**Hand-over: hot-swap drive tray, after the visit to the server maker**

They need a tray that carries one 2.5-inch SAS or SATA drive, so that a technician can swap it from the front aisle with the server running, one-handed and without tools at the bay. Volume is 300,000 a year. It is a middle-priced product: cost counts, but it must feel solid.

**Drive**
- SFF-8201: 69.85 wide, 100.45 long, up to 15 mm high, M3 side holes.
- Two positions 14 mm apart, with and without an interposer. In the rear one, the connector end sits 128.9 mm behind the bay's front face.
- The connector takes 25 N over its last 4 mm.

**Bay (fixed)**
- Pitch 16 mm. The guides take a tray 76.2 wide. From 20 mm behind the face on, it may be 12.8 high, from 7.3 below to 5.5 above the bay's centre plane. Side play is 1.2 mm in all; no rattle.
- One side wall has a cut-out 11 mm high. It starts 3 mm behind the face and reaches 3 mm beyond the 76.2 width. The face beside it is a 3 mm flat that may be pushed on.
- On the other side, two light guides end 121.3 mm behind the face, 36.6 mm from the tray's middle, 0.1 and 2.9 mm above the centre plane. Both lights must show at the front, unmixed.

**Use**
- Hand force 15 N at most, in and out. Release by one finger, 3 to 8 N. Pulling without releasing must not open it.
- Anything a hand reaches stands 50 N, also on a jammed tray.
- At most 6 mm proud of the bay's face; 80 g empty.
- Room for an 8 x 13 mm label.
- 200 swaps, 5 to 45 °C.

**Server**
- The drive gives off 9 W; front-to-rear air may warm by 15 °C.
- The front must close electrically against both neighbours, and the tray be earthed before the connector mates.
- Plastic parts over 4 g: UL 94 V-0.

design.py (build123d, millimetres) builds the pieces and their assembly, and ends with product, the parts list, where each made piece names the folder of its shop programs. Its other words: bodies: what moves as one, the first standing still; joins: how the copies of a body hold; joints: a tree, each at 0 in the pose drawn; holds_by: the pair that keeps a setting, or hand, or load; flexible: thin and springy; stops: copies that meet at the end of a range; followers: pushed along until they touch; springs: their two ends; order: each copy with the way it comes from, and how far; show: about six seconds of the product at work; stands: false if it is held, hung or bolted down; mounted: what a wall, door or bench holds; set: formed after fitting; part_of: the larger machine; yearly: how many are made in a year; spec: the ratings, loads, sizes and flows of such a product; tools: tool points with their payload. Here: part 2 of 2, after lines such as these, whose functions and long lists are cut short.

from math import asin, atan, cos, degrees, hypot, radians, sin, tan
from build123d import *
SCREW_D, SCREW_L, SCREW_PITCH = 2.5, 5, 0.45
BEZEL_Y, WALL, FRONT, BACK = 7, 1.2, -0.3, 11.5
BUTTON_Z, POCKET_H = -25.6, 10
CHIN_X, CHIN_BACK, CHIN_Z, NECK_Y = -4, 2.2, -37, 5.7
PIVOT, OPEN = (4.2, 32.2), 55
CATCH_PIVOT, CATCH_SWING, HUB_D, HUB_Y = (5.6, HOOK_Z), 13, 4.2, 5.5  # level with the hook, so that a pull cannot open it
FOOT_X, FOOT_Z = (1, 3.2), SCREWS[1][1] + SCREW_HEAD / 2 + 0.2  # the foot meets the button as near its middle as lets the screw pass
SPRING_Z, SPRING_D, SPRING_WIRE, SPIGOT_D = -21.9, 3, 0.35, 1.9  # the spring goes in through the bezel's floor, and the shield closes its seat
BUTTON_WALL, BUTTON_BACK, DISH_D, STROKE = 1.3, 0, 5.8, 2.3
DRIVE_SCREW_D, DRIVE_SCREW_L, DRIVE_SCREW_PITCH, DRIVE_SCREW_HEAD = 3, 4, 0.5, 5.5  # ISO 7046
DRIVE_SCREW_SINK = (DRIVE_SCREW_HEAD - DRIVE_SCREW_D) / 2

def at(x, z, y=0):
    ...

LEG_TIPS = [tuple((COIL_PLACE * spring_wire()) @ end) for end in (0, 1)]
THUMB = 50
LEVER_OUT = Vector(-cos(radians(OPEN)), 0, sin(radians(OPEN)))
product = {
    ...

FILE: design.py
    "pieces": {
        "Bezel": {"folder": "bezel", "material": "PC-ABS V0", "finish": "black plastic"},
        "EMI shield": {"folder": "shield", "material": "stainless spring steel 301", "finish": "stainless steel", "flexible": True},
        "Hinge rail": {"folder": "hinge_rail", "material": "zinc", "finish": "zinc", "set": True},
        "Button rail": {"folder": "button_rail", "material": "zinc", "finish": "zinc", "set": True},
        "Rail spring": {"folder": "rail_spring", "material": "stainless spring steel 301", "finish": "stainless steel", "flexible": True},
        "Activity light pipe": {"folder": "activity_pipe", "material": "PC", "finish": "clear"},
        "Status light pipe": {"folder": "status_pipe", "material": "PC", "finish": "clear"},
        "Frame screw": {"bought": "thread-forming screw M2.5 x 5, DIN 7500 thread, truss head, cross recess", "material": "steel", "finish": "zinc steel", "grams": 0.4,
                        "threads": [{"male": True, "d": SCREW_D, "pitch": -SCREW_PITCH, "from": [0, 0, 0], "to": [0, 0, -SCREW_L]}]},
        "Lever": {"folder": "lever", "material": "zinc", "finish": "#45484a paint", "set": True},
        "Cam claw": {"folder": "cam_claw", "material": "stainless steel 420", "finish": "stainless steel"},
        "Pivot pin": {"folder": "pivot_pin", "material": "stainless steel 304", "finish": "stainless steel", "set": True},
        "Lever spring": {"folder": "lever_spring", "material": "stainless spring steel 301", "finish": "stainless steel", "flexible": True},
        "Catch": {"folder": "catch", "material": "acetal (POM)", "finish": "#22262a plastic"},
        "Catch pin": {"bought": "grooved pin 2 x 14, centre grooves, ISO 8742", "material": "steel", "finish": "zinc steel", "grams": 0.35},
        "Catch spring": {"folder": "catch_spring", "material": "spring steel", "finish": "steel"},
        "Button": {"folder": "button", "material": "PC-ABS V0", "finish": "#2e3032 plastic"},
        "Blank": {"folder": "blank", "material": "PC-ABS V0", "finish": "black plastic"},
        "Drive screw": {"bought": "countersunk screw M3 x 4, ISO 7046, cross recess", "material": "steel", "finish": "zinc steel", "grams": 0.3,
                        "threads": [{"male": True, "d": DRIVE_SCREW_D, "pitch": -DRIVE_SCREW_PITCH, "from": [0, 0, -DRIVE_SCREW_SINK], "to": [0, 0, -DRIVE_SCREW_L]}]},
    },
    "bodies": {"frame": ["Bezel-1"], "lever": ["Lever-1", "Cam claw-1"], "catch": ["Catch-1", "Catch pin-1"], "button": ["Button-1"]},
    "joins": [["Lever-1", "Cam claw-1", "stake"], ["Pivot pin-1", "Hinge rail-1", "stake"], ["Catch pin-1", "Catch-1", "press"], ["EMI shield-1", "Bezel-1", "snap"],
              ["Rail spring-1", "Hinge rail-1", "stake"], ["Rail spring-2", "Button rail-1", "stake"],
              ["Button-1", "Bezel-1", "snap"]],  # the barbs only keep the button from coming out, and slide in their slots
    "joints": [
        {"name": "button", "type": "slide", "on": "frame", "moves": "button", "at": at(CHIN_X, BUTTON_Z), "axis": [1, 0, 0], "range": [0, STROKE]},
        {"name": "catch", "type": "hinge", "on": "frame", "moves": "catch", "at": at(*CATCH_PIVOT), "axis": [0, -1, 0], "range": [0, CATCH_SWING]},
        {"name": "lever", "type": "hinge", "on": "frame", "moves": "lever", "at": at(*PIVOT), "axis": [0, -1, 0], "range": [0, OPEN], "holds_by": ["Catch-1", "Lever-1"]},
    ],
    "stops": [{"joint": "lever", "at": 0, "between": ["Cam claw-1", "Hinge rail-1"]}, {"joint": "lever", "at": OPEN, "between": ["Lever-1", "Bezel-1"]},
              {"joint": "button", "at": 0, "between": ["Button-1", "Bezel-1"]}, {"joint": "button", "at": STROKE, "between": ["Button-1", "Bezel-1"]}],
    "followers": [{"joint": "catch", "between": ["Catch-1", "Button-1", "Lever-1"], "toward": -1}],
    "springs": [{"copy": "Catch spring-1", "from": ["catch", at(FOOT_X[1], SPRING_Z)], "to": ["frame", at(BACK, SPRING_Z)]},
                {"copy": "Lever spring-1", "from": ["frame", LEG_TIPS[0]], "to": ["lever", LEG_TIPS[1]]}],
    "order": [
        {"put": ["Bezel-1"]},
        {"put": ["Catch-1"], "path": [[0, 0, 12], [-20, 0, 0]]},
        {"put": ["Catch pin-1"], "from": [0, -1, 0], "travel": 16},
        {"put": ["Catch spring-1"], "from": [1, 0, 0], "travel": 15},
        {"put": ["EMI shield-1"], "from": [1, 0, 0], "travel": 15},
        {"group": "button side", "steps": [
            {"put": ["Rail spring-2"]},
            {"put": ["Button rail-1"], "from": [0, 0, 1], "travel": 5},
            {"put": ["Activity light pipe-1", "Status light pipe-1"], "from": [-1, 0, 0], "travel": 125}]},
        {"put": ["@button side"], "from": [1, 0, 0], "travel": 20},
        {"group": "hinge side", "steps": [{"put": ["Rail spring-1"]}, {"put": ["Hinge rail-1"], "from": [0, 0, -1], "travel": 5}]},
        {"put": ["@hinge side"], "from": [1, 0, 0], "travel": 20},
        {"put": ["Frame screw-1", "Frame screw-2"], "from": [-1, 0, 0], "travel": 20},
        {"put": ["Button-1"], "from": [-1, 0, 0], "travel": 15},
        {"put": ["Lever spring-1"], "path": [[0, 0, 1.5], [-20, 0, 0]]},
        {"group": "handle", "steps": [{"put": ["Lever-1"]}, {"put": ["Cam claw-1"], "from": -LEVER_OUT, "travel": 10}]},
        {"put": ["@handle"], "from": LEVER_OUT, "travel": 20},
        {"put": ["Pivot pin-1"], "from": [0, -1, 0], "travel": 18},
        {"put": ["Blank-1"], "from": [0, -1, 0], "travel": 16},
        {"put": ["Drive screw-1", "Drive screw-2"], "from": [0, 0, 1], "travel": 10},
        {"put": ["Drive screw-3", "Drive screw-4"], "from": [0, 0, -1], "travel": 10},
    ],
    "show": [{"move": {"lever": OPEN - 4}, "seconds": 1.5}, {"move": {"lever": OPEN}, "seconds": 1}, {"move": {"button": STROKE}, "seconds": 1.2},
             {"move": {"lever": 0}, "seconds": 1}, {"move": {"button": 0}, "seconds": 0.8}],
    "spec": {"mates": [["Button rail-1", "drive 2.5 bay"]], "swap": {"pull": [-1, 0, 0], "grip": "Lever-1", "release": "button", "tools": False},
             "air": {"in": [-1, 0, 0], "watts": 9, "rise": 15},  # the watts are the drive's
             "loads": [{"joint": "lever", "newtons": THUMB}, {"joint": "button", "newtons": THUMB},
                       {"on": "Pivot pin-1", "newtons": 8 * THUMB, "way": [1, 0, 0]}]},  # the lever forced on a tray that has jammed

    "stands": False, "mounted": ["Hinge rail-1", "Button rail-1"], "part_of": "server",  # the rails slide in the bay's guides and are screwed to the drive
}
